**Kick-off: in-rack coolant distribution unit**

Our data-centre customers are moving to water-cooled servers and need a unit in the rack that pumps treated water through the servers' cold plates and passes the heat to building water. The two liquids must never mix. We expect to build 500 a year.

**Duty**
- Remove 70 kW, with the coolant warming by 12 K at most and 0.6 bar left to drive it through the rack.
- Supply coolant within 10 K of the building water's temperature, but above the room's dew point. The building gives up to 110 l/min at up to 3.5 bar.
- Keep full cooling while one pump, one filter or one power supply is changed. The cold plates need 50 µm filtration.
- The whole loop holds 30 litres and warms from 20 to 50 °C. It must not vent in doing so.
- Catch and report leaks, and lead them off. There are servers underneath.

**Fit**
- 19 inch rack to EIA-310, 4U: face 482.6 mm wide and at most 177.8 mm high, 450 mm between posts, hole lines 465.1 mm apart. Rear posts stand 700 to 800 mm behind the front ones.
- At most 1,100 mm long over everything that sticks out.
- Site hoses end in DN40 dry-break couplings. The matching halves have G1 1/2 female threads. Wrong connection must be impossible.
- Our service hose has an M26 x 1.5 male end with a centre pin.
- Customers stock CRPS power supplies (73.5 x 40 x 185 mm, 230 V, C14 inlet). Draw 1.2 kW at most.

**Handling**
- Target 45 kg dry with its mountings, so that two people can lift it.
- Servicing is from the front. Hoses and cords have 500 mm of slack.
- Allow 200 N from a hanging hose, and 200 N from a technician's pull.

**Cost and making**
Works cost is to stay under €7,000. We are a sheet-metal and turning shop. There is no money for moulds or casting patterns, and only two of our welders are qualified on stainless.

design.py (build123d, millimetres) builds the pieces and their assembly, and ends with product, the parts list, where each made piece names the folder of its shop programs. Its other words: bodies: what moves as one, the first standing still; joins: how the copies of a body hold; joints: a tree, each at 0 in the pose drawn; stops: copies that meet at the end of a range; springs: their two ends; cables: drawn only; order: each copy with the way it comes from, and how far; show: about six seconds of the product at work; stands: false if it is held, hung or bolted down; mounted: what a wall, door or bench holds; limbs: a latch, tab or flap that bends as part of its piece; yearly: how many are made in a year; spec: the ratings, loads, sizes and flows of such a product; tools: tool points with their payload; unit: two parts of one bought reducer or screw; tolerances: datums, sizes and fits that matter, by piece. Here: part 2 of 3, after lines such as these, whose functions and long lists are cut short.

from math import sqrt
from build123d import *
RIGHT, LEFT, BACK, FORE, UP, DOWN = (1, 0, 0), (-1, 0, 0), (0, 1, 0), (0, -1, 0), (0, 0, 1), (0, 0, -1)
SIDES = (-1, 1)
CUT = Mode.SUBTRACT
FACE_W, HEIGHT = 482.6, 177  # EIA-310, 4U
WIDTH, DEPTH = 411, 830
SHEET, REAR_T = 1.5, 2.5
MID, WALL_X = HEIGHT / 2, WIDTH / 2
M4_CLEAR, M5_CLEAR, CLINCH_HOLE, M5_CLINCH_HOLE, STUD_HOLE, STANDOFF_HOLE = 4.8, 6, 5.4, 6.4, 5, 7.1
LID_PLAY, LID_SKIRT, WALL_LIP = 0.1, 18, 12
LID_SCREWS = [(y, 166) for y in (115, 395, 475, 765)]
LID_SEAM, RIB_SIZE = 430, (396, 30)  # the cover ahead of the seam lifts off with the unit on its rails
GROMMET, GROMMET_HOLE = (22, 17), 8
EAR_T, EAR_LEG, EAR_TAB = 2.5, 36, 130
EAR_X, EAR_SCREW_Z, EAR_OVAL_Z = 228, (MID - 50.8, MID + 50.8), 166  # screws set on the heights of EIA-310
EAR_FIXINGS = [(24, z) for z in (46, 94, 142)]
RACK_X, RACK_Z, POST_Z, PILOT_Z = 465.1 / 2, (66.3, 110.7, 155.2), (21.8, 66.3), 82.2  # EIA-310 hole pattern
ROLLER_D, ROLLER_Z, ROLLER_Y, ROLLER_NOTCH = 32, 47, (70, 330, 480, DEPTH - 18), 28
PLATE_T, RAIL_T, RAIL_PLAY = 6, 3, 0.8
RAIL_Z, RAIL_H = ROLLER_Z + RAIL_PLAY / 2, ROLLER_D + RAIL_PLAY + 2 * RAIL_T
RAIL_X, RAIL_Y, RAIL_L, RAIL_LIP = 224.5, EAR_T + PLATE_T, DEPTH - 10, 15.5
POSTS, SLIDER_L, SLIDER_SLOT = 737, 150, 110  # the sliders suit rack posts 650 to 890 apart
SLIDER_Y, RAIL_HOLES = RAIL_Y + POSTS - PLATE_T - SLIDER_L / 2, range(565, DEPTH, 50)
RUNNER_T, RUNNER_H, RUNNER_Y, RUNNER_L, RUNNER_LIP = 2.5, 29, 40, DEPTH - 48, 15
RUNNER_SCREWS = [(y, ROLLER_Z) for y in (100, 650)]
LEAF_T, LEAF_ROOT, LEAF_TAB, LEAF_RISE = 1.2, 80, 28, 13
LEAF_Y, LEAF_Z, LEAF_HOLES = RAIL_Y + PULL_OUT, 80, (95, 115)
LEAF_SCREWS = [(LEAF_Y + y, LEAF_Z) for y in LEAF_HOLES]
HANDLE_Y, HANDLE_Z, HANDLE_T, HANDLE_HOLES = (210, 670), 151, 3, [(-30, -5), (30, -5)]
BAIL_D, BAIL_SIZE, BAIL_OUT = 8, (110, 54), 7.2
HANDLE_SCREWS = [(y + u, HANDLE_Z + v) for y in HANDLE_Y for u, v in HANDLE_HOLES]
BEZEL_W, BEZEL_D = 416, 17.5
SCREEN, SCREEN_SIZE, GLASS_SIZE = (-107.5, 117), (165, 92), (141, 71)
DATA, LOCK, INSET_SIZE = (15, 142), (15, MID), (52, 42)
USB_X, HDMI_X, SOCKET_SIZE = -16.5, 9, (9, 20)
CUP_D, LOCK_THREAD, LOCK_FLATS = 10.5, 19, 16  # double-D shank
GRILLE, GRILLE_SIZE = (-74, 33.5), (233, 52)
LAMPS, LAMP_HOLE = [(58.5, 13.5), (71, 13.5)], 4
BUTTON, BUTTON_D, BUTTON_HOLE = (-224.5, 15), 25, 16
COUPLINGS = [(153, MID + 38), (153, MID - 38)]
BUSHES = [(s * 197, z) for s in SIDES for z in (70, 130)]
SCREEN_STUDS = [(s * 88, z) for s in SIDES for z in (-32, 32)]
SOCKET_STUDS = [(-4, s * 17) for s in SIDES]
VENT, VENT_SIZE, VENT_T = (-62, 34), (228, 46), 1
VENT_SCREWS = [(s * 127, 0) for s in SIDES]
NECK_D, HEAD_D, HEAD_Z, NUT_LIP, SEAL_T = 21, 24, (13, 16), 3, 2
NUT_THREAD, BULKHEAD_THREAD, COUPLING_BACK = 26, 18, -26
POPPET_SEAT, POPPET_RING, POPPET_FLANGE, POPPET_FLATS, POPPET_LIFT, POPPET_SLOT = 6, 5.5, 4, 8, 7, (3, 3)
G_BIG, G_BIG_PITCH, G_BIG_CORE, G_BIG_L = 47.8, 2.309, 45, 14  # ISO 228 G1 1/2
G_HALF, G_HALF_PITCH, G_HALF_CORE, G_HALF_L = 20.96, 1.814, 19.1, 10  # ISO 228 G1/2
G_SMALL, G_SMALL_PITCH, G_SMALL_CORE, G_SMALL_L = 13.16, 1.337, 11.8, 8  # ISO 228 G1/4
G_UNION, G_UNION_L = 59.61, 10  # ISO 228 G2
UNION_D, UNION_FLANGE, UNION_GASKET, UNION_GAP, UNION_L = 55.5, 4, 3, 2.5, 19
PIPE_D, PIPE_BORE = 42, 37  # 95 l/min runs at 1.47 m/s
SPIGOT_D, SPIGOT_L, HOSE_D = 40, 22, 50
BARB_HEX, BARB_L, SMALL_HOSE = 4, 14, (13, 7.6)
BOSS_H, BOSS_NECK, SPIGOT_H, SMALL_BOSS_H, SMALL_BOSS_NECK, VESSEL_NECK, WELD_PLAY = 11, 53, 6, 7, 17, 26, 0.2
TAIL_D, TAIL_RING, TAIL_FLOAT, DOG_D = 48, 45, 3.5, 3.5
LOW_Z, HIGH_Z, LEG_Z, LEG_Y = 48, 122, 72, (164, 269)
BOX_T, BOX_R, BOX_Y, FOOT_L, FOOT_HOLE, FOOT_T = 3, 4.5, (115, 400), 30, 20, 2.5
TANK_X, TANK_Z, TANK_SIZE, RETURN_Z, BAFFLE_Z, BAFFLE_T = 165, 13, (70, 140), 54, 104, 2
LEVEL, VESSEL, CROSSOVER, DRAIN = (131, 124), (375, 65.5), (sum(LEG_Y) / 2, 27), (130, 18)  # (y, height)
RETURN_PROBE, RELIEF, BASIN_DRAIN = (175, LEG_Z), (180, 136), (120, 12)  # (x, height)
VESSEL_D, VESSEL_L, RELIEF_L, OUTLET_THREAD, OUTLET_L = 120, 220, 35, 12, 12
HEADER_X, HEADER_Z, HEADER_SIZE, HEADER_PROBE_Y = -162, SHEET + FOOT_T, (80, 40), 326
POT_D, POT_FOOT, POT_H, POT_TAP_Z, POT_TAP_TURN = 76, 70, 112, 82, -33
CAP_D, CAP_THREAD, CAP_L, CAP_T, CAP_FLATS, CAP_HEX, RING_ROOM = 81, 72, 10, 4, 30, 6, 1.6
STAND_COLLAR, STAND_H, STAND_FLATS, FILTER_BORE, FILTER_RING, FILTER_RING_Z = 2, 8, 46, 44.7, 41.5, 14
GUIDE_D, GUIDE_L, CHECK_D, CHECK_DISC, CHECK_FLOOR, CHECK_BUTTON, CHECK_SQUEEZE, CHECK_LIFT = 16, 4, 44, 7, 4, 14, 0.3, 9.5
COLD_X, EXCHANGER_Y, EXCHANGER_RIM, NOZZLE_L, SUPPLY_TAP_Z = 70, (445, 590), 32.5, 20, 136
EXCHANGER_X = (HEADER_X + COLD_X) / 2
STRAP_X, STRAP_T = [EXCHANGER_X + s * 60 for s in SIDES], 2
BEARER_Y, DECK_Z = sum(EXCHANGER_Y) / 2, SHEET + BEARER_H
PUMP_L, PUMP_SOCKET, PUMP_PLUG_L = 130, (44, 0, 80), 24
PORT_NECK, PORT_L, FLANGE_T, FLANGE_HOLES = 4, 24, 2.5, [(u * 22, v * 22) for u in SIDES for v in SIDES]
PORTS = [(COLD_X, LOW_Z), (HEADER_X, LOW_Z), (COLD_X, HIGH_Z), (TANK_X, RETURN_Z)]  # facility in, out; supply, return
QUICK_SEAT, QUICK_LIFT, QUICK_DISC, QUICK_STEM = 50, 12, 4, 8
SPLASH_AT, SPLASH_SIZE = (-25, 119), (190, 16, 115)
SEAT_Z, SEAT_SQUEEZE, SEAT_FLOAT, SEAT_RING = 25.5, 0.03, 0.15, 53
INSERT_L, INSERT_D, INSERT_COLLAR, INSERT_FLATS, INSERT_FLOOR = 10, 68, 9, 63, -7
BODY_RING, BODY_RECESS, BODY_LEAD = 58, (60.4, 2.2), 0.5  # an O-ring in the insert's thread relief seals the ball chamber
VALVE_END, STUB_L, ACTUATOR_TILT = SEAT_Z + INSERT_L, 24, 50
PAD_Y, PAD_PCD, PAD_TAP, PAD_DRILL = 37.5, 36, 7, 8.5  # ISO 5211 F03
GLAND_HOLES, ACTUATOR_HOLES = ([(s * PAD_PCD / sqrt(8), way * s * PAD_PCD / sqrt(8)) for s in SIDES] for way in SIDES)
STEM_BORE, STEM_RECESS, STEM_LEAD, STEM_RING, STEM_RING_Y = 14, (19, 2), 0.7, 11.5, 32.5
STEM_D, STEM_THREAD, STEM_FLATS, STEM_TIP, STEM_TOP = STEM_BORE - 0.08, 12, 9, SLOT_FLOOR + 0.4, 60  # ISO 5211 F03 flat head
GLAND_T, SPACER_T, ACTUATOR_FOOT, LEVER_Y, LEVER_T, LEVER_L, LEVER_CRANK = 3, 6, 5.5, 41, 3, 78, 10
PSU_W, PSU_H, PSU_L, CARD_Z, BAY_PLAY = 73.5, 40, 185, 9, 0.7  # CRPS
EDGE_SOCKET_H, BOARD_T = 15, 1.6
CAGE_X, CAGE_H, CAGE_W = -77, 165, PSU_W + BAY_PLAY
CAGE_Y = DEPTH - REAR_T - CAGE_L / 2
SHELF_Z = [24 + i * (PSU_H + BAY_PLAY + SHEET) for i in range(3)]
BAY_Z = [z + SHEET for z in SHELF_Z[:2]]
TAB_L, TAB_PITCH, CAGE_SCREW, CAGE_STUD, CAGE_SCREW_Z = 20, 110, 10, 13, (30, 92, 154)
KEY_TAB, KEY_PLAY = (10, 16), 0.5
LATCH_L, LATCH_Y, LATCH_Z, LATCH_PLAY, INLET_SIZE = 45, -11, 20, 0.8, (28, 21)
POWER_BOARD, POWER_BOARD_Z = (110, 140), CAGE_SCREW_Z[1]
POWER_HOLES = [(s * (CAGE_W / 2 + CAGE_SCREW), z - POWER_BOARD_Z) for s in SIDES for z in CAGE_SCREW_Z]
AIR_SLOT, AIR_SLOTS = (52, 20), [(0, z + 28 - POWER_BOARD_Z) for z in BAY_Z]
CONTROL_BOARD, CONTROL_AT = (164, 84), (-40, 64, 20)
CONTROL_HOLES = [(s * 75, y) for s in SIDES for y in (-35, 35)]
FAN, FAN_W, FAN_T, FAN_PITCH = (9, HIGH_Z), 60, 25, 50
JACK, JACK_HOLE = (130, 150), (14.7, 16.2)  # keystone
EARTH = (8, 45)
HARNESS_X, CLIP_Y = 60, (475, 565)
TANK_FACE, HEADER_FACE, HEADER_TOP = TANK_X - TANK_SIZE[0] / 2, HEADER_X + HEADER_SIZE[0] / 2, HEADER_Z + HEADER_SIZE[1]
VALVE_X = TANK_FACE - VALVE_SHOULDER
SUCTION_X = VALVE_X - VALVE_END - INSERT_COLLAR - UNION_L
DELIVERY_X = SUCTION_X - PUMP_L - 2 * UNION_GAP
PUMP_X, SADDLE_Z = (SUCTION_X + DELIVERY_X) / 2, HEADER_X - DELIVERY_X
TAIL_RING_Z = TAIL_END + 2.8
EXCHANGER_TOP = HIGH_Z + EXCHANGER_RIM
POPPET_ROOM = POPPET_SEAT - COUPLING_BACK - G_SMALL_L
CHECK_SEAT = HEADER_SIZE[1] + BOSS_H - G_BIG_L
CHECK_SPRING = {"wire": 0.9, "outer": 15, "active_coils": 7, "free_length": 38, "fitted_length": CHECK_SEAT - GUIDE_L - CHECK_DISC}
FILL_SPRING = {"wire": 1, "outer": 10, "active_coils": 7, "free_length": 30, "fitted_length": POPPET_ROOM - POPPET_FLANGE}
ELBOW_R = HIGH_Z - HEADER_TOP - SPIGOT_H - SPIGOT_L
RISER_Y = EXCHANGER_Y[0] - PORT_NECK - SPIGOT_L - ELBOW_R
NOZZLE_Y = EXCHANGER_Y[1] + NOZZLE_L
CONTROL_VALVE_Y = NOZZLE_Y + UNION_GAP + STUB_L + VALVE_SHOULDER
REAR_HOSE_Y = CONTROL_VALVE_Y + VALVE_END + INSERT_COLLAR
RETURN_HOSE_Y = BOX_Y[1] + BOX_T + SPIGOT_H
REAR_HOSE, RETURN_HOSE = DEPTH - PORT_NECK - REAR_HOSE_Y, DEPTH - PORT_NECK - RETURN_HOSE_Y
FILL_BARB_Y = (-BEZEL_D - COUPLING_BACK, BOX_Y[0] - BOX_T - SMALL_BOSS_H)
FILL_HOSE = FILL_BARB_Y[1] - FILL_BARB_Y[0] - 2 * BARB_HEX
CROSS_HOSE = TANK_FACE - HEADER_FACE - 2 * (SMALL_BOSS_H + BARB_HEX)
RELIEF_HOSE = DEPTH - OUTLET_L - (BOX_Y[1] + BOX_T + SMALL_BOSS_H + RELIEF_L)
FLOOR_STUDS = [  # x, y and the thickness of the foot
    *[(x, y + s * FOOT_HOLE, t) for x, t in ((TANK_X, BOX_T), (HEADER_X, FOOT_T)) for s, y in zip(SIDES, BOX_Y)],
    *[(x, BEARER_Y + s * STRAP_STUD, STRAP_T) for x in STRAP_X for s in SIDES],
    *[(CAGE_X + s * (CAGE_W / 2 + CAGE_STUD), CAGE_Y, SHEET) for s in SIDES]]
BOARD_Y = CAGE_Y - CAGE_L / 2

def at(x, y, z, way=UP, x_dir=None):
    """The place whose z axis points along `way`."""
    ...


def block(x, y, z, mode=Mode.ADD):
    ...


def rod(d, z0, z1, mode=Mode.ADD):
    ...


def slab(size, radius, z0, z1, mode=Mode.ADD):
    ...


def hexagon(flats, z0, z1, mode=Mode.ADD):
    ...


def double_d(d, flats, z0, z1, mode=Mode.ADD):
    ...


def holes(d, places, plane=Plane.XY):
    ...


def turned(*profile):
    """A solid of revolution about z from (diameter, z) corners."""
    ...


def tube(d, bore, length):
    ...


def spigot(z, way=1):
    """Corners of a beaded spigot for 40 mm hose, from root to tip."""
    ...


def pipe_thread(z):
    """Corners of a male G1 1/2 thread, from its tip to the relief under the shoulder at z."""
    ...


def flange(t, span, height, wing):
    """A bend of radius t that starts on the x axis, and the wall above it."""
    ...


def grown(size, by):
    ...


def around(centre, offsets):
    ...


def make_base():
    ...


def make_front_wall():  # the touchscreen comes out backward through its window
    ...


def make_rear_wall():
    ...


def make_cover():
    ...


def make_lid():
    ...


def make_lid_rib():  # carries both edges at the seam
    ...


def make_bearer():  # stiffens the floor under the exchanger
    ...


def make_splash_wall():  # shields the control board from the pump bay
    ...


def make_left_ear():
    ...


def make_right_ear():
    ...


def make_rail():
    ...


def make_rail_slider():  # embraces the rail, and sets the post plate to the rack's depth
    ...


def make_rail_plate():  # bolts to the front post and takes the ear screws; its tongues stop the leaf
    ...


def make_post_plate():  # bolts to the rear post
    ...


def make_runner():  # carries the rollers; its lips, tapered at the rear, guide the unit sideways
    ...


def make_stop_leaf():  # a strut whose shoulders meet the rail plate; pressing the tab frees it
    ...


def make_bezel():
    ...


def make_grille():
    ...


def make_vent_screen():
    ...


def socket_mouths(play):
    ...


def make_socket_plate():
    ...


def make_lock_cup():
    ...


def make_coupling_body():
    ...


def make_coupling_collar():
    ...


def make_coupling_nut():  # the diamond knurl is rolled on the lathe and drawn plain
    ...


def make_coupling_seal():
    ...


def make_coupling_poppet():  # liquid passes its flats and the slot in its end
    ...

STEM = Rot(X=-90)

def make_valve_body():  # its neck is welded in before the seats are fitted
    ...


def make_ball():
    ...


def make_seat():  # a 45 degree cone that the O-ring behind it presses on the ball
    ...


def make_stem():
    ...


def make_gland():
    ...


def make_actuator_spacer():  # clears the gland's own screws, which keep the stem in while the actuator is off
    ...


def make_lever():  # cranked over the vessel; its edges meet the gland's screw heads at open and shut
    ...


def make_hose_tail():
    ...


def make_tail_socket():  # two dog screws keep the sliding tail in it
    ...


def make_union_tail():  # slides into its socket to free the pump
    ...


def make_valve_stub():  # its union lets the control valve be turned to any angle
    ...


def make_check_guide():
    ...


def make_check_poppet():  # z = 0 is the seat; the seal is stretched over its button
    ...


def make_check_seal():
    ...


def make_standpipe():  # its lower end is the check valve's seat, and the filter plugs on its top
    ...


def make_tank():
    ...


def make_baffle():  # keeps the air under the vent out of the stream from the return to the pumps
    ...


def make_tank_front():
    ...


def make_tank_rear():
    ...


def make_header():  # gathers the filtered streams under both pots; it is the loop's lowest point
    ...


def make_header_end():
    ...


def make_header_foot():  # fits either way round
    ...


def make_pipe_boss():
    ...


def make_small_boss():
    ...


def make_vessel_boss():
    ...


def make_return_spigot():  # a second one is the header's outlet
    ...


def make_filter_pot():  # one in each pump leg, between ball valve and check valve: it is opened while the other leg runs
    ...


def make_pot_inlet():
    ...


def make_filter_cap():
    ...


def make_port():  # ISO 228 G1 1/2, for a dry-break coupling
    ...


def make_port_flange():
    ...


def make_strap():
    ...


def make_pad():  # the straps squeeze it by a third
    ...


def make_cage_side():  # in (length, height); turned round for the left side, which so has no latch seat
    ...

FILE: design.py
def make_cage_shelf():  # runs through the rear wall as the bay's sill; its tabs stop the card of a supply that is upside down
    mouth = DEPTH - CAGE_Y
    bend = mouth - PSU_L - KEY_PLAY + SHEET
    with BuildPart() as part:
        block((-CAGE_W / 2, CAGE_W / 2), (bend, mouth), (0, SHEET))
        with BuildSketch(), GridLocations(0, TAB_PITCH, 1, 2):
            Rectangle(CAGE_W + 2 * SHEET, TAB_L)
        extrude(amount=SHEET)
        for s in SIDES:
            add(at(s * (AIR_SLOT[0] + KEY_TAB[0]) / 2, bend, SHEET, DOWN) * flange(SHEET, *KEY_TAB, 0))
    return part.part

def board(size, screws):
    with BuildPart() as part:
        with BuildSketch():
            Rectangle(*size)
        extrude(amount=BOARD_T)
        holes(4.5, screws)
    return part.part


def make_power_board():
    with BuildPart() as part:
        add(board(POWER_BOARD, POWER_HOLES))
        with BuildSketch(), Locations(*AIR_SLOTS):
            SlotOverall(*AIR_SLOT)  # each supply draws its air here
        extrude(amount=BOARD_T, mode=CUT)
    return part.part


def make_control_board():
    return board(CONTROL_BOARD, CONTROL_HOLES)


def make_check_spring():
    return tube(CHECK_SPRING["outer"], CHECK_SPRING["outer"] - 2 * CHECK_SPRING["wire"], CHECK_SPRING["fitted_length"])


def make_coupling_spring():
    return tube(FILL_SPRING["outer"], FILL_SPRING["outer"] - 2 * FILL_SPRING["wire"], FILL_SPRING["fitted_length"])


# Bought units

def make_touchscreen():
    with BuildPart() as part:
        slab(grown(SCREEN_SIZE, -1.6), 1.5, -14, 0)
        slab(GLASS_SIZE, 0.3, -1.5, 0, CUT)
        with Locations(*SCREEN_STUDS):
            block((-3.5, 3.5), (-5, 5), (-SHEET - 1, -SHEET))
        for x, y in SCREEN_STUDS[:2]:
            block((x, -x), (y - 5, y + 5), (-SHEET - 1, -SHEET))
        holes(3.6, SCREEN_STUDS)
    return part.part


def make_display():
    with BuildPart() as part:
        slab(GLASS_SIZE, 0.3, -1.5, -0.3)
    return part.part


def make_data_sockets():  # USB-A and HDMI-A mouths
    with BuildPart() as part:
        block((-24, 16), (-12, 12), (-22, 0))
        block((-9, 1), (-22, 22), (-2.5, 0))
        extrude(socket_mouths(0), amount=2, dir=UP)
        extrude(Pos(Z=0.5) * socket_mouths(-1.4), amount=2, dir=UP, mode=CUT)
        for x, w, h, tongue, contacts in ((USB_X, 5.12, 12.5, (-2.2, -0.4), 5), (HDMI_X, 4.55, 14, (-0.9, 0.4), 10)):
            with Locations((x, 0)):
                block((-w / 2, w / 2), (-h / 2, h / 2), (-8.5, 1), CUT)
                block(tongue, (-5.5, 5.5), (-8.5, 0))
                with GridLocations(0, 10 / contacts, 1, contacts):
                    block((tongue[1] - 0.5, tongue[1]), (-0.25, 0.25), (-5, 0), CUT)
        holes(3.6, SOCKET_STUDS)
    return part.part


def make_lock_housing():
    with BuildPart() as part:
        slab((36, 31), 1, 0, 2)
        rod(26, 2, 10)
        double_d(LOCK_THREAD, LOCK_FLATS, -24, 0)
    return part.part


def make_lock_ring():
    return turned((19.4, 10), (27, 10), (27, 13), (24, 14.5), (19.4, 14.5))


def make_lock_plug():
    with BuildPart() as part:
        add(turned((0, 10), (19, 10), (19, 14.5), (18, 15), (8, 15), (6.5, 14), (0, 14)))
        block((-1, 1), (-3.5, 3.5), (10.5, 15), CUT)
        block((-2.5, 2.5), (-1, 1), (10.5, 15), CUT)
    return part.part


def make_lamp():
    return turned((0, -10), (3.6, -10), (3.6, -3.5), (4.6, -SHEET - 0.1), (3.8, -SHEET - 0.1), (3.8, 0), (4.8, 0), (4.4, 0.7), (2.5, 1.3), (0, 1.4))


def make_button_rim():
    shank, back = BUTTON_HOLE - 0.2, -EAR_T - 0.1
    return turned((0, -5), (shank - 1, -5), (shank + 1, back), (shank, back), (shank, 0), (BUTTON_D, 0), (BUTTON_D, 1),
                  (BUTTON_D - 3, 2.5), (19.2, 2.5), (19.2, 0.5), (0, 0.5))


def make_button():
    with BuildPart() as part:
        add(turned((0, 1.2), (19, 1.2), (19, 2.6), (18, 3), (0, 3)))
        with BuildSketch(Plane.XY.offset(3)):
            Circle(5.8)
            Circle(5, mode=CUT)
            with Locations((0, 4)):
                Rectangle(4, 6, mode=CUT)
                Rectangle(0.9, 6)
        extrude(amount=-0.3, mode=CUT)
    return part.part

def make_exchanger():
    (front, rear), span = EXCHANGER_Y, COLD_X - HEADER_X
    with BuildPart() as part:
        with Locations(at(EXCHANGER_X, 0, (LOW_Z + HIGH_Z) / 2, BACK)):
            slab(grown((span, HIGH_Z - LOW_Z), 2 * EXCHANGER_RIM), 25, front, rear)
        fillet(part.edges().filter_by(Axis.Y, reverse=True), 2)
        for z in (LOW_Z, HIGH_Z):
            block((HEADER_X - 20, COLD_X + 20), (front + 6, rear - 6), (z - 24, z + 24), CUT)
        with Locations(at(COLD_X, rear, LOW_Z, BACK)):
            rod(46, 0, NOZZLE_L)
            rod(G_UNION, NOZZLE_L - G_BIG_L, NOZZLE_L)
        with Locations(*[at(x, rear, z, BACK) for x, z in PORTS[1:3]]):
            rod(56, 0, NOZZLE_L)
            rod(G_BIG, 3, NOZZLE_L, CUT)
        with Locations(*[at(x, rear, z, BACK) for x, z in PORTS[:3]]):
            rod(PIPE_BORE, -7, NOZZLE_L, CUT)
        with Locations(at(HEADER_X, front, HIGH_Z, FORE)):
            add(turned((0, 0), (PIPE_D, 0), (PIPE_D, PORT_NECK), *spigot(PORT_NECK), (0, PORT_NECK + SPIGOT_L)))
            rod(PIPE_BORE, -7, 30, CUT)
        with Locations(SUPPLY_TAP):
            rod(21, -SMALL_BOSS_H, 0)
            rod(G_SMALL, -SMALL_BOSS_H - 7, 0, CUT)
    return part.part

def make_pump():  # hangs between its unions; impeller and rotor left out
    face = PUMP_L / 2
    with BuildPart() as part:
        add(turned((0, -28), (60, -28), (80, -24), (80, 28), (74, 28), (74, 34), (80, 34), (80, 96), (72, 100), (0, 100)))
        with Locations(at(0, 0, 0, LEFT), at(0, 0, 0, RIGHT)):
            add(turned((0, 0), (46, 0), (46, face - G_BIG_L), (G_UNION, face - G_BIG_L), (G_UNION, face), (0, face)))
            rod(PIPE_BORE, 0, face, CUT)
        rod(66, -20, 20, CUT)
        with Locations(at(*PUMP_SOCKET, RIGHT)):
            rod(23, -8, 8)
    return part.part


def make_pump_plug():
    return turned((0, 8), (23, 8), (23, 0), (27, 0), (27, 12), (22, 12), (18, PUMP_PLUG_L), (0, PUMP_PLUG_L))


def make_vessel():  # from a cold fill of 0.2 bar it takes 0.43 l before the relief lifts, even with its gas at 50 C; a 30 l loop grows 0.31 l from 20 to 50 C
    with BuildPart() as part:
        rod(VESSEL_D, 8, VESSEL_L)
        fillet(part.edges().filter_by(GeomType.CIRCLE), 35)
        rod(G_HALF, -G_HALF_L, 0)
        hexagon(27, 0, 8)
        rod(9, VESSEL_L, VESSEL_L + 10)
    return part.part


def quick_coupling(socket, keys):
    """One half of a dry-break coupling: two keys for facility water, three for the rack's coolant."""
    end = [(62, 45), (68, 45), (68, 95), (46.2, 95), (46.2, 65), (PIPE_BORE, 65)] if socket else [
        (62, 55), (46, 55), (46, 67), (43, 68), (43, 71), (46, 72), (46, 83), (43, 85), (PIPE_BORE, 85)]
    with BuildPart() as part:
        hexagon(55, 1 - G_BIG_L, 0)
        Hole(G_BIG / 2)
        add(turned((PIPE_BORE, 0), (55, 0), (62, 3), *end, (PIPE_BORE, QUICK_SEAT), (56, QUICK_SEAT), (56, 6), (PIPE_BORE, 6)))
        block((-29, 29), (-1.5, 1.5), (16, 22))
        rod(14, 16, QUICK_SEAT - QUICK_DISC - QUICK_LIFT)
        Hole(QUICK_STEM / 2 + 0.05)
        with PolarLocations(0, keys):
            if socket:
                block((22, 27.2), (-3.2, 3.2), (85, 95), CUT)
            else:
                block((22, 27), (-3, 3), (55, 64))
    return part.part


def make_quick_poppet():
    return turned((0, -34), (QUICK_STEM, -34), (QUICK_STEM, -QUICK_DISC), (42, -QUICK_DISC), (42, 0), (QUICK_STEM, 0), (QUICK_STEM, 35), (0, 35))


def make_roller_stud():  # its coned head leads the unit in sideways
    with BuildPart() as part:
        add(turned((0, -6.5), (5, -6.5), (5, 0), (14, 0), (14, 1.4), (12, 1.4), (12, 9.6), (28, 9.6), (28, 10), (14, 12.5), (0, 12.5)))
        hexagon(4, 9, 13, CUT)
    return part.part


def make_roller():
    return turned((12.1, 1.5), (ROLLER_D - 1, 1.5), (ROLLER_D, 2), (ROLLER_D, 9), (ROLLER_D - 1, 9.5), (12.1, 9.5))


def make_handle_plate():
    with BuildPart() as part:
        with Locations((0, -5)):
            slab((94, 24), 3, 0, HANDLE_T)
        with Locations(*[at(0, 0, BAIL_OUT, (s, 0, 0)) for s in SIDES]):
            rod(BAIL_D + 3, 36, 46)
            rod(BAIL_D + 0.2, 36, 46, CUT)
        holes(M4_CLEAR, HANDLE_HOLES)
    return part.part


def make_lifting_handle():  # hangs flat on the side wall, and swings up above the lid
    x, drop = BAIL_SIZE[0] / 2, BAIL_SIZE[1]
    with BuildPart() as part:
        with BuildLine():
            FilletPolyline((36, 0), (x, 0), (x, -drop), (-x, -drop), (-x, 0), (-36, 0), radius=BAIL_D)
        with BuildSketch(Plane.YZ.offset(36)):
            Circle(BAIL_D / 2)
        sweep()
    return part.part


def make_union_nut():  # its origin is on the tail's face
    end = UNION_GAP + G_UNION_L
    with BuildPart() as part:
        with BuildSketch(Plane.XY.offset(end)):
            RegularPolygon(66 / 2, 8, major_radius=False)
        extrude(amount=-end - 2 * UNION_FLANGE)
        rod(G_UNION, -UNION_FLANGE, end, CUT)
        Hole(51 / 2)
    return part.part


def make_actuator():  # ISO 5211 F03 foot
    with BuildPart() as part:
        with Locations((0, -24)):
            slab((56, 90), 8, 0, 54)
        rod(20.2, 0, 21, CUT)
        with Locations(*ACTUATOR_HOLES):
            rod(5.5, 0, ACTUATOR_FOOT, CUT)
            rod(10, ACTUATOR_FOOT, 54, CUT)
    return part.part


def make_actuator_shaft():
    with BuildPart() as part:
        rod(20, 1, 20.9)
        double_d(STEM_THREAD + 0.1, STEM_FLATS + 0.1, 0, 21, CUT)
    return part.part


def make_flow_meter():
    root = REAR_HOSE_Y - NOZZLE_Y
    with BuildPart() as part:
        add(turned((PIPE_BORE, -G_BIG_L), *pipe_thread(0), (52, 0), (52, root), *spigot(root), (PIPE_BORE, root + SPIGOT_L)))
        block((-12, 12), (-34, -20), (14, 48))
    return part.part


def make_filter():  # 36 pleats, 7 deep and 60 long, give 300 cm2; the mesh is drawn as open slots
    top = POT_H - BOSS_H - STAND_H - 2
    with BuildPart() as part:
        add(turned((FILTER_BORE + 2, 0), (52, 0), (52, 76), (0, 76), (0, 74), (38, 74), (38, 12), (FILTER_BORE, 12), (FILTER_BORE, 2)))
        with PolarLocations(0, 2, angular_range=180):
            block((-12, 12), (-30, 30), (14, 74), CUT)
        block((-20, 20), (-2, 2), (76, top))  # the bail, which the cap also holds down
        block((-18, 18), (-2, 2), (76, top - 2), CUT)
    return part.part


def fitting(d, length, inside=0):
    """A G1/4 screw-in unit with a body of d x length and a stem in the liquid."""
    with BuildPart() as part:
        rod(G_SMALL, -G_SMALL_L, 0)
        hexagon(19, 0, 7)
        rod(d, 7, length)
        rod(7, -G_SMALL_L - inside, 0)
    return part.part


def barb(z):
    """Corners of a barb for 8 mm hose, from its root at z round to the axis."""
    tip = z + BARB_L
    return [(8, z), (8, tip - 4), (9, tip - 4), (7.6, tip), (0, tip)]


def make_drain_check():  # lets the tank empty into the header, and shuts against the pumps
    with BuildPart() as part:
        add(turned((0, -G_SMALL_L), (G_SMALL, -G_SMALL_L), (G_SMALL, 0), (8, 0), *barb(BARB_HEX)))
        hexagon(14, 0, BARB_HEX)
    return part.part


def make_barb():
    with BuildPart() as part:
        add(make_drain_check())
        Hole(3)
    return part.part


def make_relief_valve():
    with BuildPart() as part:
        add(fitting(18, RELIEF_L))
        add(turned((0, RELIEF_L), *barb(RELIEF_L)))
    return part.part


def make_wall_outlet():  # takes a hose to the rack's drain
    with BuildPart() as part:
        rod(OUTLET_THREAD, -OUTLET_L, 0)
        hexagon(17, 0, BARB_HEX)
        add(turned((0, BARB_HEX), *barb(BARB_HEX)))
        add(Rot(Y=180) * turned((0, OUTLET_L), *barb(OUTLET_L)))
        Hole(3)
    return part.part


def make_bleed_valve():
    with BuildPart() as part:
        rod(G_SMALL, -G_SMALL_L, 0)
        hexagon(17, 0, 4)
        block((-2.5, 2.5), (-2.5, 2.5), (4, 7))
    return part.part


def hose(length):
    return tube(HOSE_D, SPIGOT_D - 0.4, length)


def bent_hose(path, d, bore):
    with BuildPart() as part:
        with BuildSketch(Plane(path @ 0, z_dir=path % 0)):
            Circle(d / 2)
            Circle(bore / 2, mode=CUT)
        sweep(path=path)
    return part.part


def make_elbow_hose():
    leg = ELBOW_R + SPIGOT_L
    return bent_hose(FilletPolyline((0, 0, 0), (0, 0, leg), (0, leg, leg), radius=ELBOW_R).wire(), HOSE_D, SPIGOT_D - 0.4)


def make_drain_hose():  # from the header, under the first pump, up to the lower coupling
    start, end = (p.position for p in HOSE_ENDS["Drain hose"])
    bend = Vector(60, start.Y, start.Z)
    with BuildLine() as path:
        Line(start, bend)
        Spline(bend, end + (0, BARB_L, 0), tangents=(RIGHT, FORE))
        Line(end + (0, BARB_L, 0), end)
    return bent_hose(path.wire(), *SMALL_HOSE)


def band_clamp(d, width, housing):
    with BuildPart() as part:
        add(tube(d + 1, d - 0.6, width))
        block((-housing, housing), (d / 2, d / 2 + housing), (0, width))
    return part.part


def make_power_supply():  # CRPS outline; the origin is under the middle of its outer face
    side = PSU_W / 2
    with BuildPart() as part:
        block((-side, side), (-PSU_L, 0), (0, PSU_H))
        block((side - 5, side), (-LATCH_L, 0), (LATCH_Z - 5, LATCH_Z + 5), CUT)
        with Locations(INLET):
            slab(INLET_SIZE, 1, -20, 0, CUT)
        with Locations(at(-17, 0, PSU_H / 2, BACK)):
            for d in (14, 21, 28):
                add(Pos(Z=-4) * tube(d, d - 5, 4), mode=CUT)
    return part.part


def make_supply_contacts():
    with BuildPart() as part:
        block((-32, 32), (-PSU_L - 11.5, -PSU_L), (CARD_Z - 0.8, CARD_Z + 0.8))
    return part.part


def make_supply_handle():
    with BuildPart() as part:
        with Locations((-17, 10)):
            slab((36, 36), 6, PSU_H / 2 - 4, PSU_H / 2 + 4)
            slab((30, 30), 3, 0, PSU_H, CUT)
        block((-PSU_W, PSU_W), (-10, 0), (0, PSU_H), CUT)
    return part.part


def make_cord_strap():  # hook-and-loop tape that ties the mains cord to the handle
    with BuildPart() as part:
        with Locations(at(-17, 31, PSU_H / 2, RIGHT)):
            slab((15, 11), 1.5, -5, 5)
            Box(12, 8, 10, mode=CUT)
    return part.part


def make_mains_inlet():  # IEC 60320 C14; the earth pin makes first
    with BuildPart() as part:
        slab(INLET_SIZE, 1, -20, 0)
        with BuildSketch() as recess:
            Rectangle(24.25, 16.3)
            chamfer(recess.vertices().group_by(Axis.Y)[0], 4.5)
        extrude(amount=-17, mode=CUT)
        for x, y, length in ((-7, 2, 12), (7, 2, 12), (0, -2, 15)):
            block((x - 1, x + 1), (y - 2, y + 2), (-17, length - 17))
    return part.part


def make_supply_latch():
    with BuildPart() as part:
        with BuildSketch():
            Polygon((-0.8, -LATCH_L), (0, -LATCH_L), (0, LATCH_Y - 6), (1.8, LATCH_Y), (0, LATCH_Y), (0, 18), (-0.8, 18), align=None)
        extrude(amount=4.98, both=True)
    return part.part


def make_edge_socket():
    with BuildPart() as part:
        block((-35, 35), (-4.5, 4.5), (0, EDGE_SOCKET_H))
        block((-32.4, 32.4), (-0.9, 0.9), (3, EDGE_SOCKET_H), CUT)
    return part.part


def make_fan():  # blades left out
    with BuildPart() as part:
        slab((FAN_W, FAN_W), 4, 0, FAN_T)
        Hole(FAN_W / 2 - 1.5)
        rod(26, 2, FAN_T)
        with PolarLocations(0, 4):
            block((0, FAN_W / 2), (-1.5, 1.5), (FAN_T - 3, FAN_T))
        with GridLocations(FAN_PITCH, FAN_PITCH, 2, 2):
            Hole(1.9)
    return part.part


def make_network_jack():  # RJ45 in a keystone body
    with BuildPart() as part:
        block((-7.25, 7.25), (-8, 8), (-28, 1.5))
        block((-9, 9), (-10, 10), (-REAR_T - 2, -REAR_T))
        block((-4, 4), (-8.6, 8.6), (0.1, 1))
        block((-5.95, 5.95), (-4.5, 2.3), (-14, 1.5), CUT)
        block((-3.1, 3.1), (2.3, 3.9), (-14, 1.5), CUT)
        block((-1.7, 1.7), (3.9, 5.3), (-14, 1.5), CUT)
    return part.part


def make_leak_strip():
    with BuildPart() as part:
        block((-105, 105), (-3, 3), (0, 1.5))
    return part.part


def make_harness_clip():
    with BuildPart() as part:
        block((-27, 27), (-8, 8), (0, 9))
        block((-25, 25), (-8, 8), (1.2, 7.8), CUT)
    return part.part


def make_grommet():
    return turned((3, -SHEET - 2), (7.5, -SHEET - 2), (9.5, -SHEET), (GROMMET_HOLE, -SHEET), (GROMMET_HOLE, 0), (11, 0), (11, 1.5), (3, 1.5))


# Standard parts

def button_screw(d, length):
    with BuildPart() as part:
        add(turned((0, -length), (d, -length), (d, 0), (1.9 * d, 0), (1.9 * d, 0.1 * d), (1.5 * d, 0.35 * d), (0.8 * d, 0.55 * d), (0, 0.55 * d)))
        hexagon(0.6 * d, 0.2 * d, d, CUT)
    return part.part


def make_ear_screw():  # hexalobular socket
    with BuildPart() as part:
        add(turned((0, 0), (16.5, 0), (16.5, 1), (15.5, 1.5), (0, 1.5)))
        add(Pos(Z=1.5) * button_screw(5, 10))
        with PolarLocations(1.7, 6):
            rod(1.1, 2.5, 5, CUT)
    return part.part


def make_fan_screw():
    return turned((0, -13), (1, -13), (4.8, -9.2), (4.8, 0), (9.1, 0), (9.1, 2.3), (6.1, 4), (0, 4))


def cap_screw(length):
    with BuildPart() as part:
        add(turned((0, -length), (5, -length), (5, 0), (8.5, 0), (8.5, 4.5), (7.5, 5), (0, 5)))
        hexagon(4, 2.5, 5, CUT)
    return part.part


def make_dog_screw():
    with BuildPart() as part:
        add(turned((0, -10), (DOG_D, -10), (DOG_D, -7.3), (5, -7.3), (5, 0), (0, 0)))
        hexagon(2.5, -3, 0, CUT)
    return part.part


def clinch_nut(d, shank, body):
    return turned((d, -0.9), (shank, -0.9), (shank, 0), (body, 0), (body, 2), (d, 2))


def nut(d, flats, height):
    with BuildPart() as part:
        hexagon(flats, 0, height)
        Hole(d / 2)
    return part.part


def o_ring(bore, cord):
    return Torus((bore + cord) / 2, cord / 2)


# Places

PORT_SCREWS = [p for port in PORTS for p in around(port, FLANGE_HOLES)]
CAGE_SCREWS = around((CAGE_X, POWER_BOARD_Z), POWER_HOLES)
FAN_SCREWS = around(FAN, [(u * FAN_PITCH / 2, v * FAN_PITCH / 2) for u in SIDES for v in SIDES])
WALL, FACE = at(0, 0, 0, FORE), at(0, -BEZEL_D, 0, FORE)
FILLS = [FACE * Pos(*p) for p in COUPLINGS]
POPPETS = [p * Pos(Z=POPPET_SEAT) for p in FILLS]
KEY = FACE * Pos(*LOCK, -CUP_D)
VALVES = [*[at(VALVE_X, y, LEG_Z, LEFT, FORE) for y in LEG_Y], at(COLD_X, CONTROL_VALVE_Y, LOW_Z, BACK, LEFT) * Rot(Z=ACTUATOR_TILT)]
STEMS = [v * STEM for v in VALVES]
DRIVE = STEMS[2] * Pos(Z=PAD_Y + GLAND_T + SPACER_T)
CHECKS = [Pos(HEADER_X, y, HEADER_Z) for y in LEG_Y]
SEATS = [v * Rot(Y=turn) for turn in (180, 0) for v in VALVES]
UNIONS = [*[at(x, y, LEG_Z, way) for x, way in ((SUCTION_X, LEFT), (DELIVERY_X, RIGHT)) for y in LEG_Y], at(COLD_X, NOZZLE_Y + UNION_GAP, LOW_Z, FORE)]
PUMPS = [Pos(PUMP_X, y, LEG_Z) for y in LEG_Y]
POTS, POT_TAP = [Pos(HEADER_X, y, HEADER_TOP) for y in LEG_Y], Rot(Z=POT_TAP_TURN) * at(0, POT_D / 2, POT_TAP_Z, BACK)
SUPPLY_TAP = at(COLD_X, EXCHANGER_Y[0] - SMALL_BOSS_H, SUPPLY_TAP_Z, FORE)
BOSSES = {
    "level": at(TANK_FACE, *LEVEL, LEFT), "tank drain": at(TANK_FACE, *CROSSOVER, LEFT),
    **{name: at(x, BOX_Y[0] - BOX_T, z, FORE) for name, (x, z) in (("fill", COUPLINGS[0]), ("probe 1", RETURN_PROBE))},
    "relief": at(RELIEF[0], BOX_Y[1] + BOX_T, RELIEF[1], BACK), "probe 2": at(HEADER_X, HEADER_PROBE_Y, HEADER_TOP),
    "crossover": at(HEADER_FACE, *CROSSOVER, RIGHT), "drain": at(HEADER_FACE, *DRAIN, RIGHT),
    **{f"pot {i}": p * POT_TAP for i, p in enumerate(POTS, 1)}}
TAPS = {name: p * Pos(Z=SMALL_BOSS_H) for name, p in BOSSES.items()} | {"supply": SUPPLY_TAP}
QUICKS = [at(x, DEPTH + PORT_L, z, BACK) for x, z in PORTS]
OUTLETS = [at(x, DEPTH, z, BACK) for x, z in (RELIEF, BASIN_DRAIN)]
BAYS, INLET = [Pos(CAGE_X, DEPTH, z) for z in BAY_Z], at(16.5, 0, PSU_H / 2, BACK)
LATCHES = [Pos(CAGE_X + PSU_W / 2, DEPTH, z + LATCH_Z) for z in BAY_Z]
LEAVES = [Pos(s * WALL_X, LEAF_Y, LEAF_Z) * Rot(Y=s * 90) for s in SIDES]
ROLLERS = [at(s * (WALL_X + RUNNER_T), y, ROLLER_Z, (s, 0, 0)) for s in SIDES for y in ROLLER_Y]
HANDLES = [at(s * WALL_X, y, HANDLE_Z, (s, 0, 0), (0, s, 0)) for s in SIDES for y in HANDLE_Y]

RAIL_SCREWS = [  # two set each slider; the heads of the others are pilots in the posts' square holes
    *[at(s * (RAIL_X + RAIL_T), y, RAIL_Z, (s, 0, 0)) for s in SIDES for y in RAIL_HOLES[1:4:2]],
    *[at(s * RACK_X, y, PILOT_Z, BACK) for s in SIDES for y in (RAIL_Y, RAIL_Y + POSTS)]]
BACKPLANE = at(CAGE_X, BOARD_Y - BOARD_T, POWER_BOARD_Z, BACK, LEFT)
RISER = Pos(HEADER_X, RISER_Y, HEADER_TOP + SPIGOT_H)
HOSES = [  # place and length; the screws of the low clamps stand upright, for a driver from above
    *[(at(x, REAR_HOSE_Y, z, BACK, turn), REAR_HOSE) for (x, z), turn in zip(PORTS, (DOWN, DOWN, LEFT))],
    (at(TANK_X, RETURN_HOSE_Y, RETURN_Z, BACK, DOWN), RETURN_HOSE)]
CLAMPS = [RISER * Pos(Z=3), at(HEADER_X, EXCHANGER_Y[0] - PORT_NECK - 15, HIGH_Z, BACK, UP),
          *[p * Pos(Z=z) for p, length in HOSES for z in (3, length - 15)]]

BARBS = [*[at(x, FILL_BARB_Y[0], z, BACK, LEFT) for x, z in COUPLINGS], TAPS["fill"], TAPS["drain"], TAPS["crossover"]]
HOSE_ENDS = {
    **{name: [p * Pos(Z=BARB_HEX) for p in ends] for name, ends in (
        ("Fill hose", (BARBS[0], BARBS[2])), ("Drain hose", (BARBS[3], BARBS[1])), ("Cross hose", (BARBS[4], TAPS["tank drain"])))},
    "Relief hose": [TAPS["relief"] * Pos(Z=RELIEF_L), OUTLETS[0] * Pos(Z=-OUTLET_L) * Rot(Y=180)]}
FIXINGS = {  # M4 screws in clinch nuts: the face of the nut's sheet and the thickness clamped on it
    "vent": [(at(x, SHEET, z, BACK), VENT_T) for x, z in around(VENT, VENT_SCREWS)],
    "port": [(at(x, DEPTH, z, BACK), FLANGE_T) for x, z in PORT_SCREWS],
    "cage": [(at(x, DEPTH - REAR_T, z, BACK), REAR_T) for x, z in CAGE_SCREWS],
    "board": [(at(x, BOARD_Y, z, FORE), BOARD_T) for x, z in CAGE_SCREWS],
    **{name: [(at(way[0] * WALL_X, y, z, way), grip) for places, grip in (
        (LID_SCREWS, SHEET + LID_PLAY), (EAR_FIXINGS, EAR_T), (RUNNER_SCREWS, RUNNER_T), (LEAF_SCREWS, LEAF_T), (HANDLE_SCREWS, HANDLE_T))
        for y, z in places] for name, way in (("left", LEFT), ("right", RIGHT))}}
CLINCH_NUTS = [p * Pos(Z=-REAR_T if name == "port" else -SHEET) * Rot(Y=180) for name, group in FIXINGS.items() for p, _ in group]
CLINCHED = [fixing for group in FIXINGS.values() for fixing in group]
SCREWS = [*[p * Pos(Z=grip) for p, grip in CLINCHED], *[at(x, SHEET, z, BACK) for x, z in BUSHES],
          *[Pos(*CONTROL_AT) * Pos(*p, BOARD_T) for p in CONTROL_HOLES]]
EAR_SCREWS = [WALL * Pos(s * EAR_X, z) for s in SIDES for z in EAR_SCREW_Z]
WELD_STUDS = [*[(FACE * Pos(*p, -SHEET) * Rot(Y=180), 1) for p in around(SCREEN, SCREEN_STUDS)],
              *[(FACE * Pos(*p, -2 * SHEET) * Rot(Y=180), 2.5) for p in around(DATA, SOCKET_STUDS)]]
STUDS = [  # place and the height of the nut on it
    *[(Pos(x, y), SHEET + foot) for x, y, foot in FLOOR_STUDS],
    (at(EARTH[0], DEPTH - REAR_T, EARTH[1], BACK), REAR_T + 0.6)]


def each(piece, places):
    return [place * piece for place in places]


if __name__ == "__main__":
    assembly = Compound(children=[
        Pos() * make_base(),  # Base-1
        WALL * make_front_wall(),  # Front wall-1
        at(0, DEPTH, 0, FORE) * make_rear_wall(),  # Rear wall-1
        Pos() * make_cover(),  # Cover-1
        Pos() * make_lid(),  # Lid-1
        at(0, LID_SEAM, HEIGHT - SHEET, DOWN) * make_lid_rib(),  # Lid rib-1
        at(0, BEARER_Y, DECK_Z, DOWN) * make_bearer(),  # Bearer-1
        Pos(*SPLASH_AT, SHEET) * make_splash_wall(),  # Splash wall-1
        WALL * make_left_ear(),  # Left ear-1
        WALL * make_right_ear(),  # Right ear-1
        *each(make_rail(), [at(s * RAIL_X, RAIL_Y + RAIL_L / 2, RAIL_Z, (-s, 0, 0)) for s in SIDES]),  # Rail
        *each(make_rail_plate(), [at(0, RAIL_Y - PLATE_T / 2, 0, (0, -s, 0), (s, 0, 0)) for s in SIDES]),  # Rail plate
        *each(make_rail_slider(), [at(s * (RAIL_X + RAIL_T), SLIDER_Y, RAIL_Z, (-s, 0, 0)) for s in SIDES]),  # Rail slider
        *each(make_post_plate(), [at(0, RAIL_Y + POSTS - PLATE_T / 2, 0, (0, -s, 0), (s, 0, 0)) for s in SIDES]),  # Post plate
        *each(cap_screw(6), RAIL_SCREWS),  # Rail screw
        *each(make_runner(), [at(s * WALL_X, RUNNER_Y + RUNNER_L / 2, ROLLER_Z, (s, 0, 0)) for s in SIDES]),  # Runner
        *each(make_roller_stud(), ROLLERS),  # Roller stud
        *each(make_roller(), ROLLERS),  # Roller
        *each(clinch_nut(5, M5_CLINCH_HOLE, 8.7), [p * Pos(Z=-RUNNER_T - SHEET) * Rot(Y=180) for p in ROLLERS]),  # Roller nut
        *each(make_handle_plate(), HANDLES),  # Handle plate
        *each(make_lifting_handle(), [p * Pos(Z=BAIL_OUT) for p in HANDLES]),  # Lifting handle
        *each(make_stop_leaf(), LEAVES),  # Stop leaf
        *each(make_ear_screw(), EAR_SCREWS),  # Ear screw

        FACE * make_bezel(),  # Bezel-1
        FACE * Pos(*GRILLE, -SHEET) * make_grille(),  # Grille-1
        WALL * Pos(*VENT, -SHEET - VENT_T) * make_vent_screen(),  # Vent screen-1
        FACE * Pos(*DATA, -SHEET) * make_socket_plate(),  # Socket plate-1
        KEY * Pos(Z=-SHEET) * make_lock_cup(),  # Lock cup-1
        *each(turned((4, 0), (7, 0), (7, BEZEL_D - SHEET), (0, BEZEL_D - SHEET), (0, 8), (4, 8)), [WALL * Pos(*p) for p in BUSHES]),  # Weld bush
        *each(tube(3, 0, 8), [p for p, _ in WELD_STUDS]),  # Weld stud
        *each(nut(3, 5.5, 4), [p * Pos(Z=grip) for p, grip in WELD_STUDS]),  # Small nut
        FACE * Pos(*SCREEN) * make_touchscreen(),  # Touchscreen-1
        FACE * Pos(*SCREEN) * make_display(),  # Display-1
        FACE * Pos(*DATA, -2 * SHEET) * make_data_sockets(),  # Data sockets-1
        KEY * make_lock_housing(),  # Key switch-1
        KEY * make_lock_ring(),  # Lock ring-1
        KEY * make_lock_plug(),  # Lock plug-1
        KEY * Pos(Z=-SHEET - 4) * nut(LOCK_THREAD, 24, 4),  # Lock nut-1
        FACE * Pos(*LAMPS[0]) * make_lamp(),  # Blue lamp-1
        FACE * Pos(*LAMPS[1]) * make_lamp(),  # Green lamp-1
        WALL * Pos(*BUTTON) * make_button_rim(),  # Power switch-1
        WALL * Pos(*BUTTON) * make_button(),  # Power button-1

        *each(make_coupling_body(), FILLS),  # Coupling body
        *each(make_coupling_collar(), FILLS),  # Coupling collar
        *each(make_coupling_nut(), FILLS),  # Coupling nut
        *each(make_coupling_seal(), [p * Pos(Z=HEAD_Z[1]) for p in FILLS]),  # Coupling seal
        *each(make_coupling_poppet(), POPPETS),  # Coupling poppet
        *each(o_ring(POPPET_RING, 1.5), [p * Pos(Z=3) for p in POPPETS]),  # Poppet O-ring
        *each(make_coupling_spring(), [p * Pos(Z=-POPPET_ROOM) for p in POPPETS]),  # Coupling spring
        *each(nut(BULKHEAD_THREAD, 24, 6), [p * Pos(Z=-SHEET - 6) for p in FILLS]),  # Bulkhead nut
        *each(make_barb(), BARBS),  # Barb
        TAPS["tank drain"] * make_drain_check(),  # Drain check-1
        HOSE_ENDS["Fill hose"][0] * tube(*SMALL_HOSE, FILL_HOSE),  # Fill hose-1
        Pos() * make_drain_hose(),  # Drain hose-1
        HOSE_ENDS["Cross hose"][0] * tube(*SMALL_HOSE, CROSS_HOSE),  # Cross hose-1
        HOSE_ENDS["Relief hose"][0] * tube(*SMALL_HOSE, RELIEF_HOSE),  # Relief hose-1
        *each(band_clamp(SMALL_HOSE[0], 6, 3), [p * Pos(Z=2) for ends in HOSE_ENDS.values() for p in ends]),  # Small clamp
        *each(make_wall_outlet(), OUTLETS),  # Wall outlet
        *each(nut(OUTLET_THREAD, 18, 6), [p * Pos(Z=-REAR_T - 6) for p in OUTLETS]),  # Outlet nut

        Pos(TANK_X, 0) * make_tank(),  # Tank-1
        Pos(TANK_X, sum(BOX_Y) / 2, BAFFLE_Z) * make_baffle(),  # Baffle-1
        at(TANK_X, BOX_Y[0], 0, FORE) * make_tank_front(),  # Tank front-1
        at(TANK_X, BOX_Y[1], 0, BACK, LEFT) * make_tank_rear(),  # Tank rear-1
        *each(make_return_spigot(), [at(TANK_X, BOX_Y[1] + BOX_T, RETURN_Z, BACK), RISER * Pos(Z=-SPIGOT_H)]),  # Return spigot
        at(TANK_FACE, *VESSEL, LEFT) * make_vessel_boss(),  # Vessel boss-1
        at(TANK_FACE - SMALL_BOSS_H, *VESSEL, LEFT) * make_vessel(),  # Expansion vessel-1
        Pos(HEADER_X, 0) * make_header(),  # Header-1
        *each(make_header_end(), [at(HEADER_X, y, (HEADER_Z + HEADER_TOP) / 2, (0, s, 0)) for s, y in zip(SIDES, BOX_Y)]),  # Header end
        *each(make_header_foot(), [at(HEADER_X, y, SHEET, UP, (s, 0, 0)) for s, y in zip(SIDES, BOX_Y)]),  # Header foot
        *each(make_pipe_boss(), POTS),  # Pipe boss
        *each(make_small_boss(), BOSSES.values()),  # Small boss
        TAPS["relief"] * make_relief_valve(),  # Relief valve-1
        TAPS["level"] * fitting(14, 25, 12),  # Level switch-1
        *each(fitting(18, 40, 20), [TAPS["probe 1"], TAPS["probe 2"]]),  # Probe
        *each(fitting(18, 35), [TAPS["pot 1"], TAPS["pot 2"], TAPS["supply"]]),  # Pressure sensor
        *each(make_filter_pot(), POTS),  # Filter pot
        *each(make_pot_inlet(), UNIONS[2:4]),  # Pot inlet
        *each(make_standpipe(), [p * Pos(Z=BOSS_H) for p in POTS]),  # Standpipe
        *each(o_ring(FILTER_RING, 2), [p * Pos(Z=BOSS_H + FILTER_RING_Z) for p in POTS]),  # Filter O-ring
        *each(make_filter(), [p * Pos(Z=BOSS_H + STAND_H) for p in POTS]),  # Filter
        *each(o_ring(CAP_THREAD, 2), [p * Pos(Z=POT_H - RING_ROOM / 2) for p in POTS]),  # Cap O-ring
        *each(make_filter_cap(), [p * Pos(Z=POT_H) for p in POTS]),  # Filter cap
        *each(make_bleed_valve(), [p * Pos(Z=POT_H + CAP_T + CAP_HEX) for p in POTS]),  # Bleed valve
        *each(make_check_guide(), CHECKS),  # Check guide
        *each(make_check_spring(), [p * Pos(Z=GUIDE_L) for p in CHECKS]),  # Check spring
        *each(make_check_poppet(), [p * Pos(Z=CHECK_SEAT) * Rot(Y=180) for p in CHECKS]),  # Check poppet
        *each(make_check_seal(), [p * Pos(Z=CHECK_SEAT + CHECK_SQUEEZE - SEAL_T) for p in CHECKS]),  # Check seal

        *each(make_valve_body(), VALVES),  # Valve body
        *each(make_ball(), VALVES),  # Ball
        *each(make_seat(), SEATS),  # Seat
        *each(o_ring(SEAT_RING, 2), [p * Pos(Z=SEAT_Z - RING_ROOM / 2) for p in SEATS]),  # Seat O-ring
        *each(o_ring(BODY_RING, 1.5), [v * Pos(Z=VALVE_END - 1) for v in VALVES]),  # Body O-ring

        VALVES[2] * Pos(Z=VALVE_END) * make_hose_tail(),  # Hose tail-1
        *each(make_tail_socket(), [v * Pos(Z=VALVE_END) for v in VALVES[:2]]),  # Tail socket
        *each(make_dog_screw(), [v * at(0, s * INSERT_FLATS / 2, VALVE_END + INSERT_COLLAR / 2, (0, s, 0)) for v in VALVES[:2] for s in SIDES]),  # Dog screw
        *each(make_union_tail(), UNIONS[:2]),  # Union tail
        *each(o_ring(TAIL_RING, 2), [p * Pos(Z=TAIL_RING_Z) for p in UNIONS[:2]]),  # Tail O-ring
        UNIONS[4] * make_valve_stub(),  # Valve stub-1
        *each(make_union_nut(), UNIONS),  # Union nut
        *each(tube(55, 42, UNION_GASKET), [p * Pos(Z=(UNION_GAP - UNION_GASKET) / 2) for p in UNIONS]),  # Union gasket
        *each(make_stem(), STEMS),  # Stem

        *each(o_ring(STEM_RING, 1.5), [p * Pos(Z=STEM_RING_Y) for p in STEMS]),  # Stem O-ring
        *each(make_gland(), [p * Pos(Z=PAD_Y) for p in STEMS]),  # Gland
        *each(cap_screw(8), [p * Pos(*h, PAD_Y + GLAND_T) for p in STEMS for h in GLAND_HOLES]),  # Gland screw
        *each(make_lever(), [p * Pos(Z=LEVER_Y) for p in STEMS[:2]]),  # Lever
        *each(nut(STEM_THREAD, 18, 14.4), [p * Pos(Z=LEVER_Y + LEVER_T) for p in STEMS[:2]]),  # Lever nut
        DRIVE * Pos(Z=-SPACER_T) * make_actuator_spacer(),  # Actuator spacer-1
        DRIVE * make_actuator(),  # Actuator-1
        DRIVE * make_actuator_shaft(),  # Actuator shaft-1
        *each(cap_screw(20), [DRIVE * Pos(*h, ACTUATOR_FOOT) for h in ACTUATOR_HOLES]),  # Actuator screw

        *each(make_pump(), PUMPS),  # Pump
        *each(make_pump_plug(), [p * at(*PUMP_SOCKET, RIGHT) for p in PUMPS]),  # Pump plug
        Pos() * make_exchanger(),  # Exchanger-1
        *each(make_strap(), [Pos(x, BEARER_Y) for x in STRAP_X]),  # Strap
        *each(make_pad(), [*[Pos(x, BEARER_Y, DECK_Z) for x in STRAP_X], Pos(-20, VESSEL[0], SHEET)]),  # Pad
        *each(make_harness_clip(), [Pos(HARNESS_X, y, EXCHANGER_TOP) for y in CLIP_Y]),  # Harness clip
        *each(make_flow_meter(), [at(x, NOZZLE_Y, z, BACK) for x, z in PORTS[1:3]]),  # Flow meter
        RISER * make_elbow_hose(),  # Elbow hose-1
        *each(hose(REAR_HOSE), [p for p, _ in HOSES[:3]]),  # Rear hose
        HOSES[3][0] * hose(RETURN_HOSE),  # Return hose-1
        *each(band_clamp(HOSE_D, 12, 8), CLAMPS),  # Hose clamp
        *each(make_port(), [at(x, DEPTH, z, BACK) for x, z in PORTS]),  # Port
        *each(make_port_flange(), [at(x, DEPTH + FLANGE_T, z, FORE) for x, z in PORTS]),  # Port flange
        QUICKS[0] * quick_coupling(socket=False, keys=2),  # Facility plug-1
        QUICKS[1] * quick_coupling(socket=True, keys=2),  # Facility socket-1
        QUICKS[2] * quick_coupling(socket=True, keys=3),  # Coolant socket-1
        QUICKS[3] * quick_coupling(socket=False, keys=3),  # Coolant plug-1
        QUICKS[0] * Pos(Z=QUICK_SEAT) * make_quick_poppet(),  # Facility plug poppet-1
        QUICKS[1] * Pos(Z=QUICK_SEAT) * make_quick_poppet(),  # Facility socket poppet-1
        QUICKS[2] * Pos(Z=QUICK_SEAT) * make_quick_poppet(),  # Coolant socket poppet-1
        QUICKS[3] * Pos(Z=QUICK_SEAT) * make_quick_poppet(),  # Coolant plug poppet-1

        *each(make_cage_side(), [at(CAGE_X + s * CAGE_W / 2, CAGE_Y, 0, (s, 0, 0), (0, s, 0)) for s in SIDES]),  # Cage side
        *each(make_cage_shelf(), [Pos(CAGE_X, CAGE_Y, z) for z in SHELF_Z]),  # Cage shelf
        BACKPLANE * make_power_board(),  # Power board-1
        *each(make_edge_socket(), [at(CAGE_X, BOARD_Y, z + CARD_Z, BACK) for z in BAY_Z]),  # Edge socket
        *each(make_power_supply(), BAYS),  # Power supply
        *each(make_supply_contacts(), BAYS),  # Supply contacts
        *each(make_supply_handle(), BAYS),  # Supply handle
        *each(make_cord_strap(), BAYS),  # Cord strap
        *each(make_mains_inlet(), [p * INLET for p in BAYS]),  # Mains inlet
        *each(make_supply_latch(), LATCHES),  # Supply latch
        Pos(*CONTROL_AT) * make_control_board(),  # Control board-1
        *each(tube(STANDOFF_HOLE, 4, CONTROL_AT[2]), [Pos(*p) for p in around(CONTROL_AT, CONTROL_HOLES)]),  # Standoff
        at(FAN[0], DEPTH - REAR_T, FAN[1], FORE) * make_fan(),  # Fan-1
        *each(make_fan_screw(), [at(x, DEPTH, z, BACK) for x, z in FAN_SCREWS]),  # Fan screw
        at(JACK[0], DEPTH, JACK[1], BACK) * make_network_jack(),  # Network jack-1
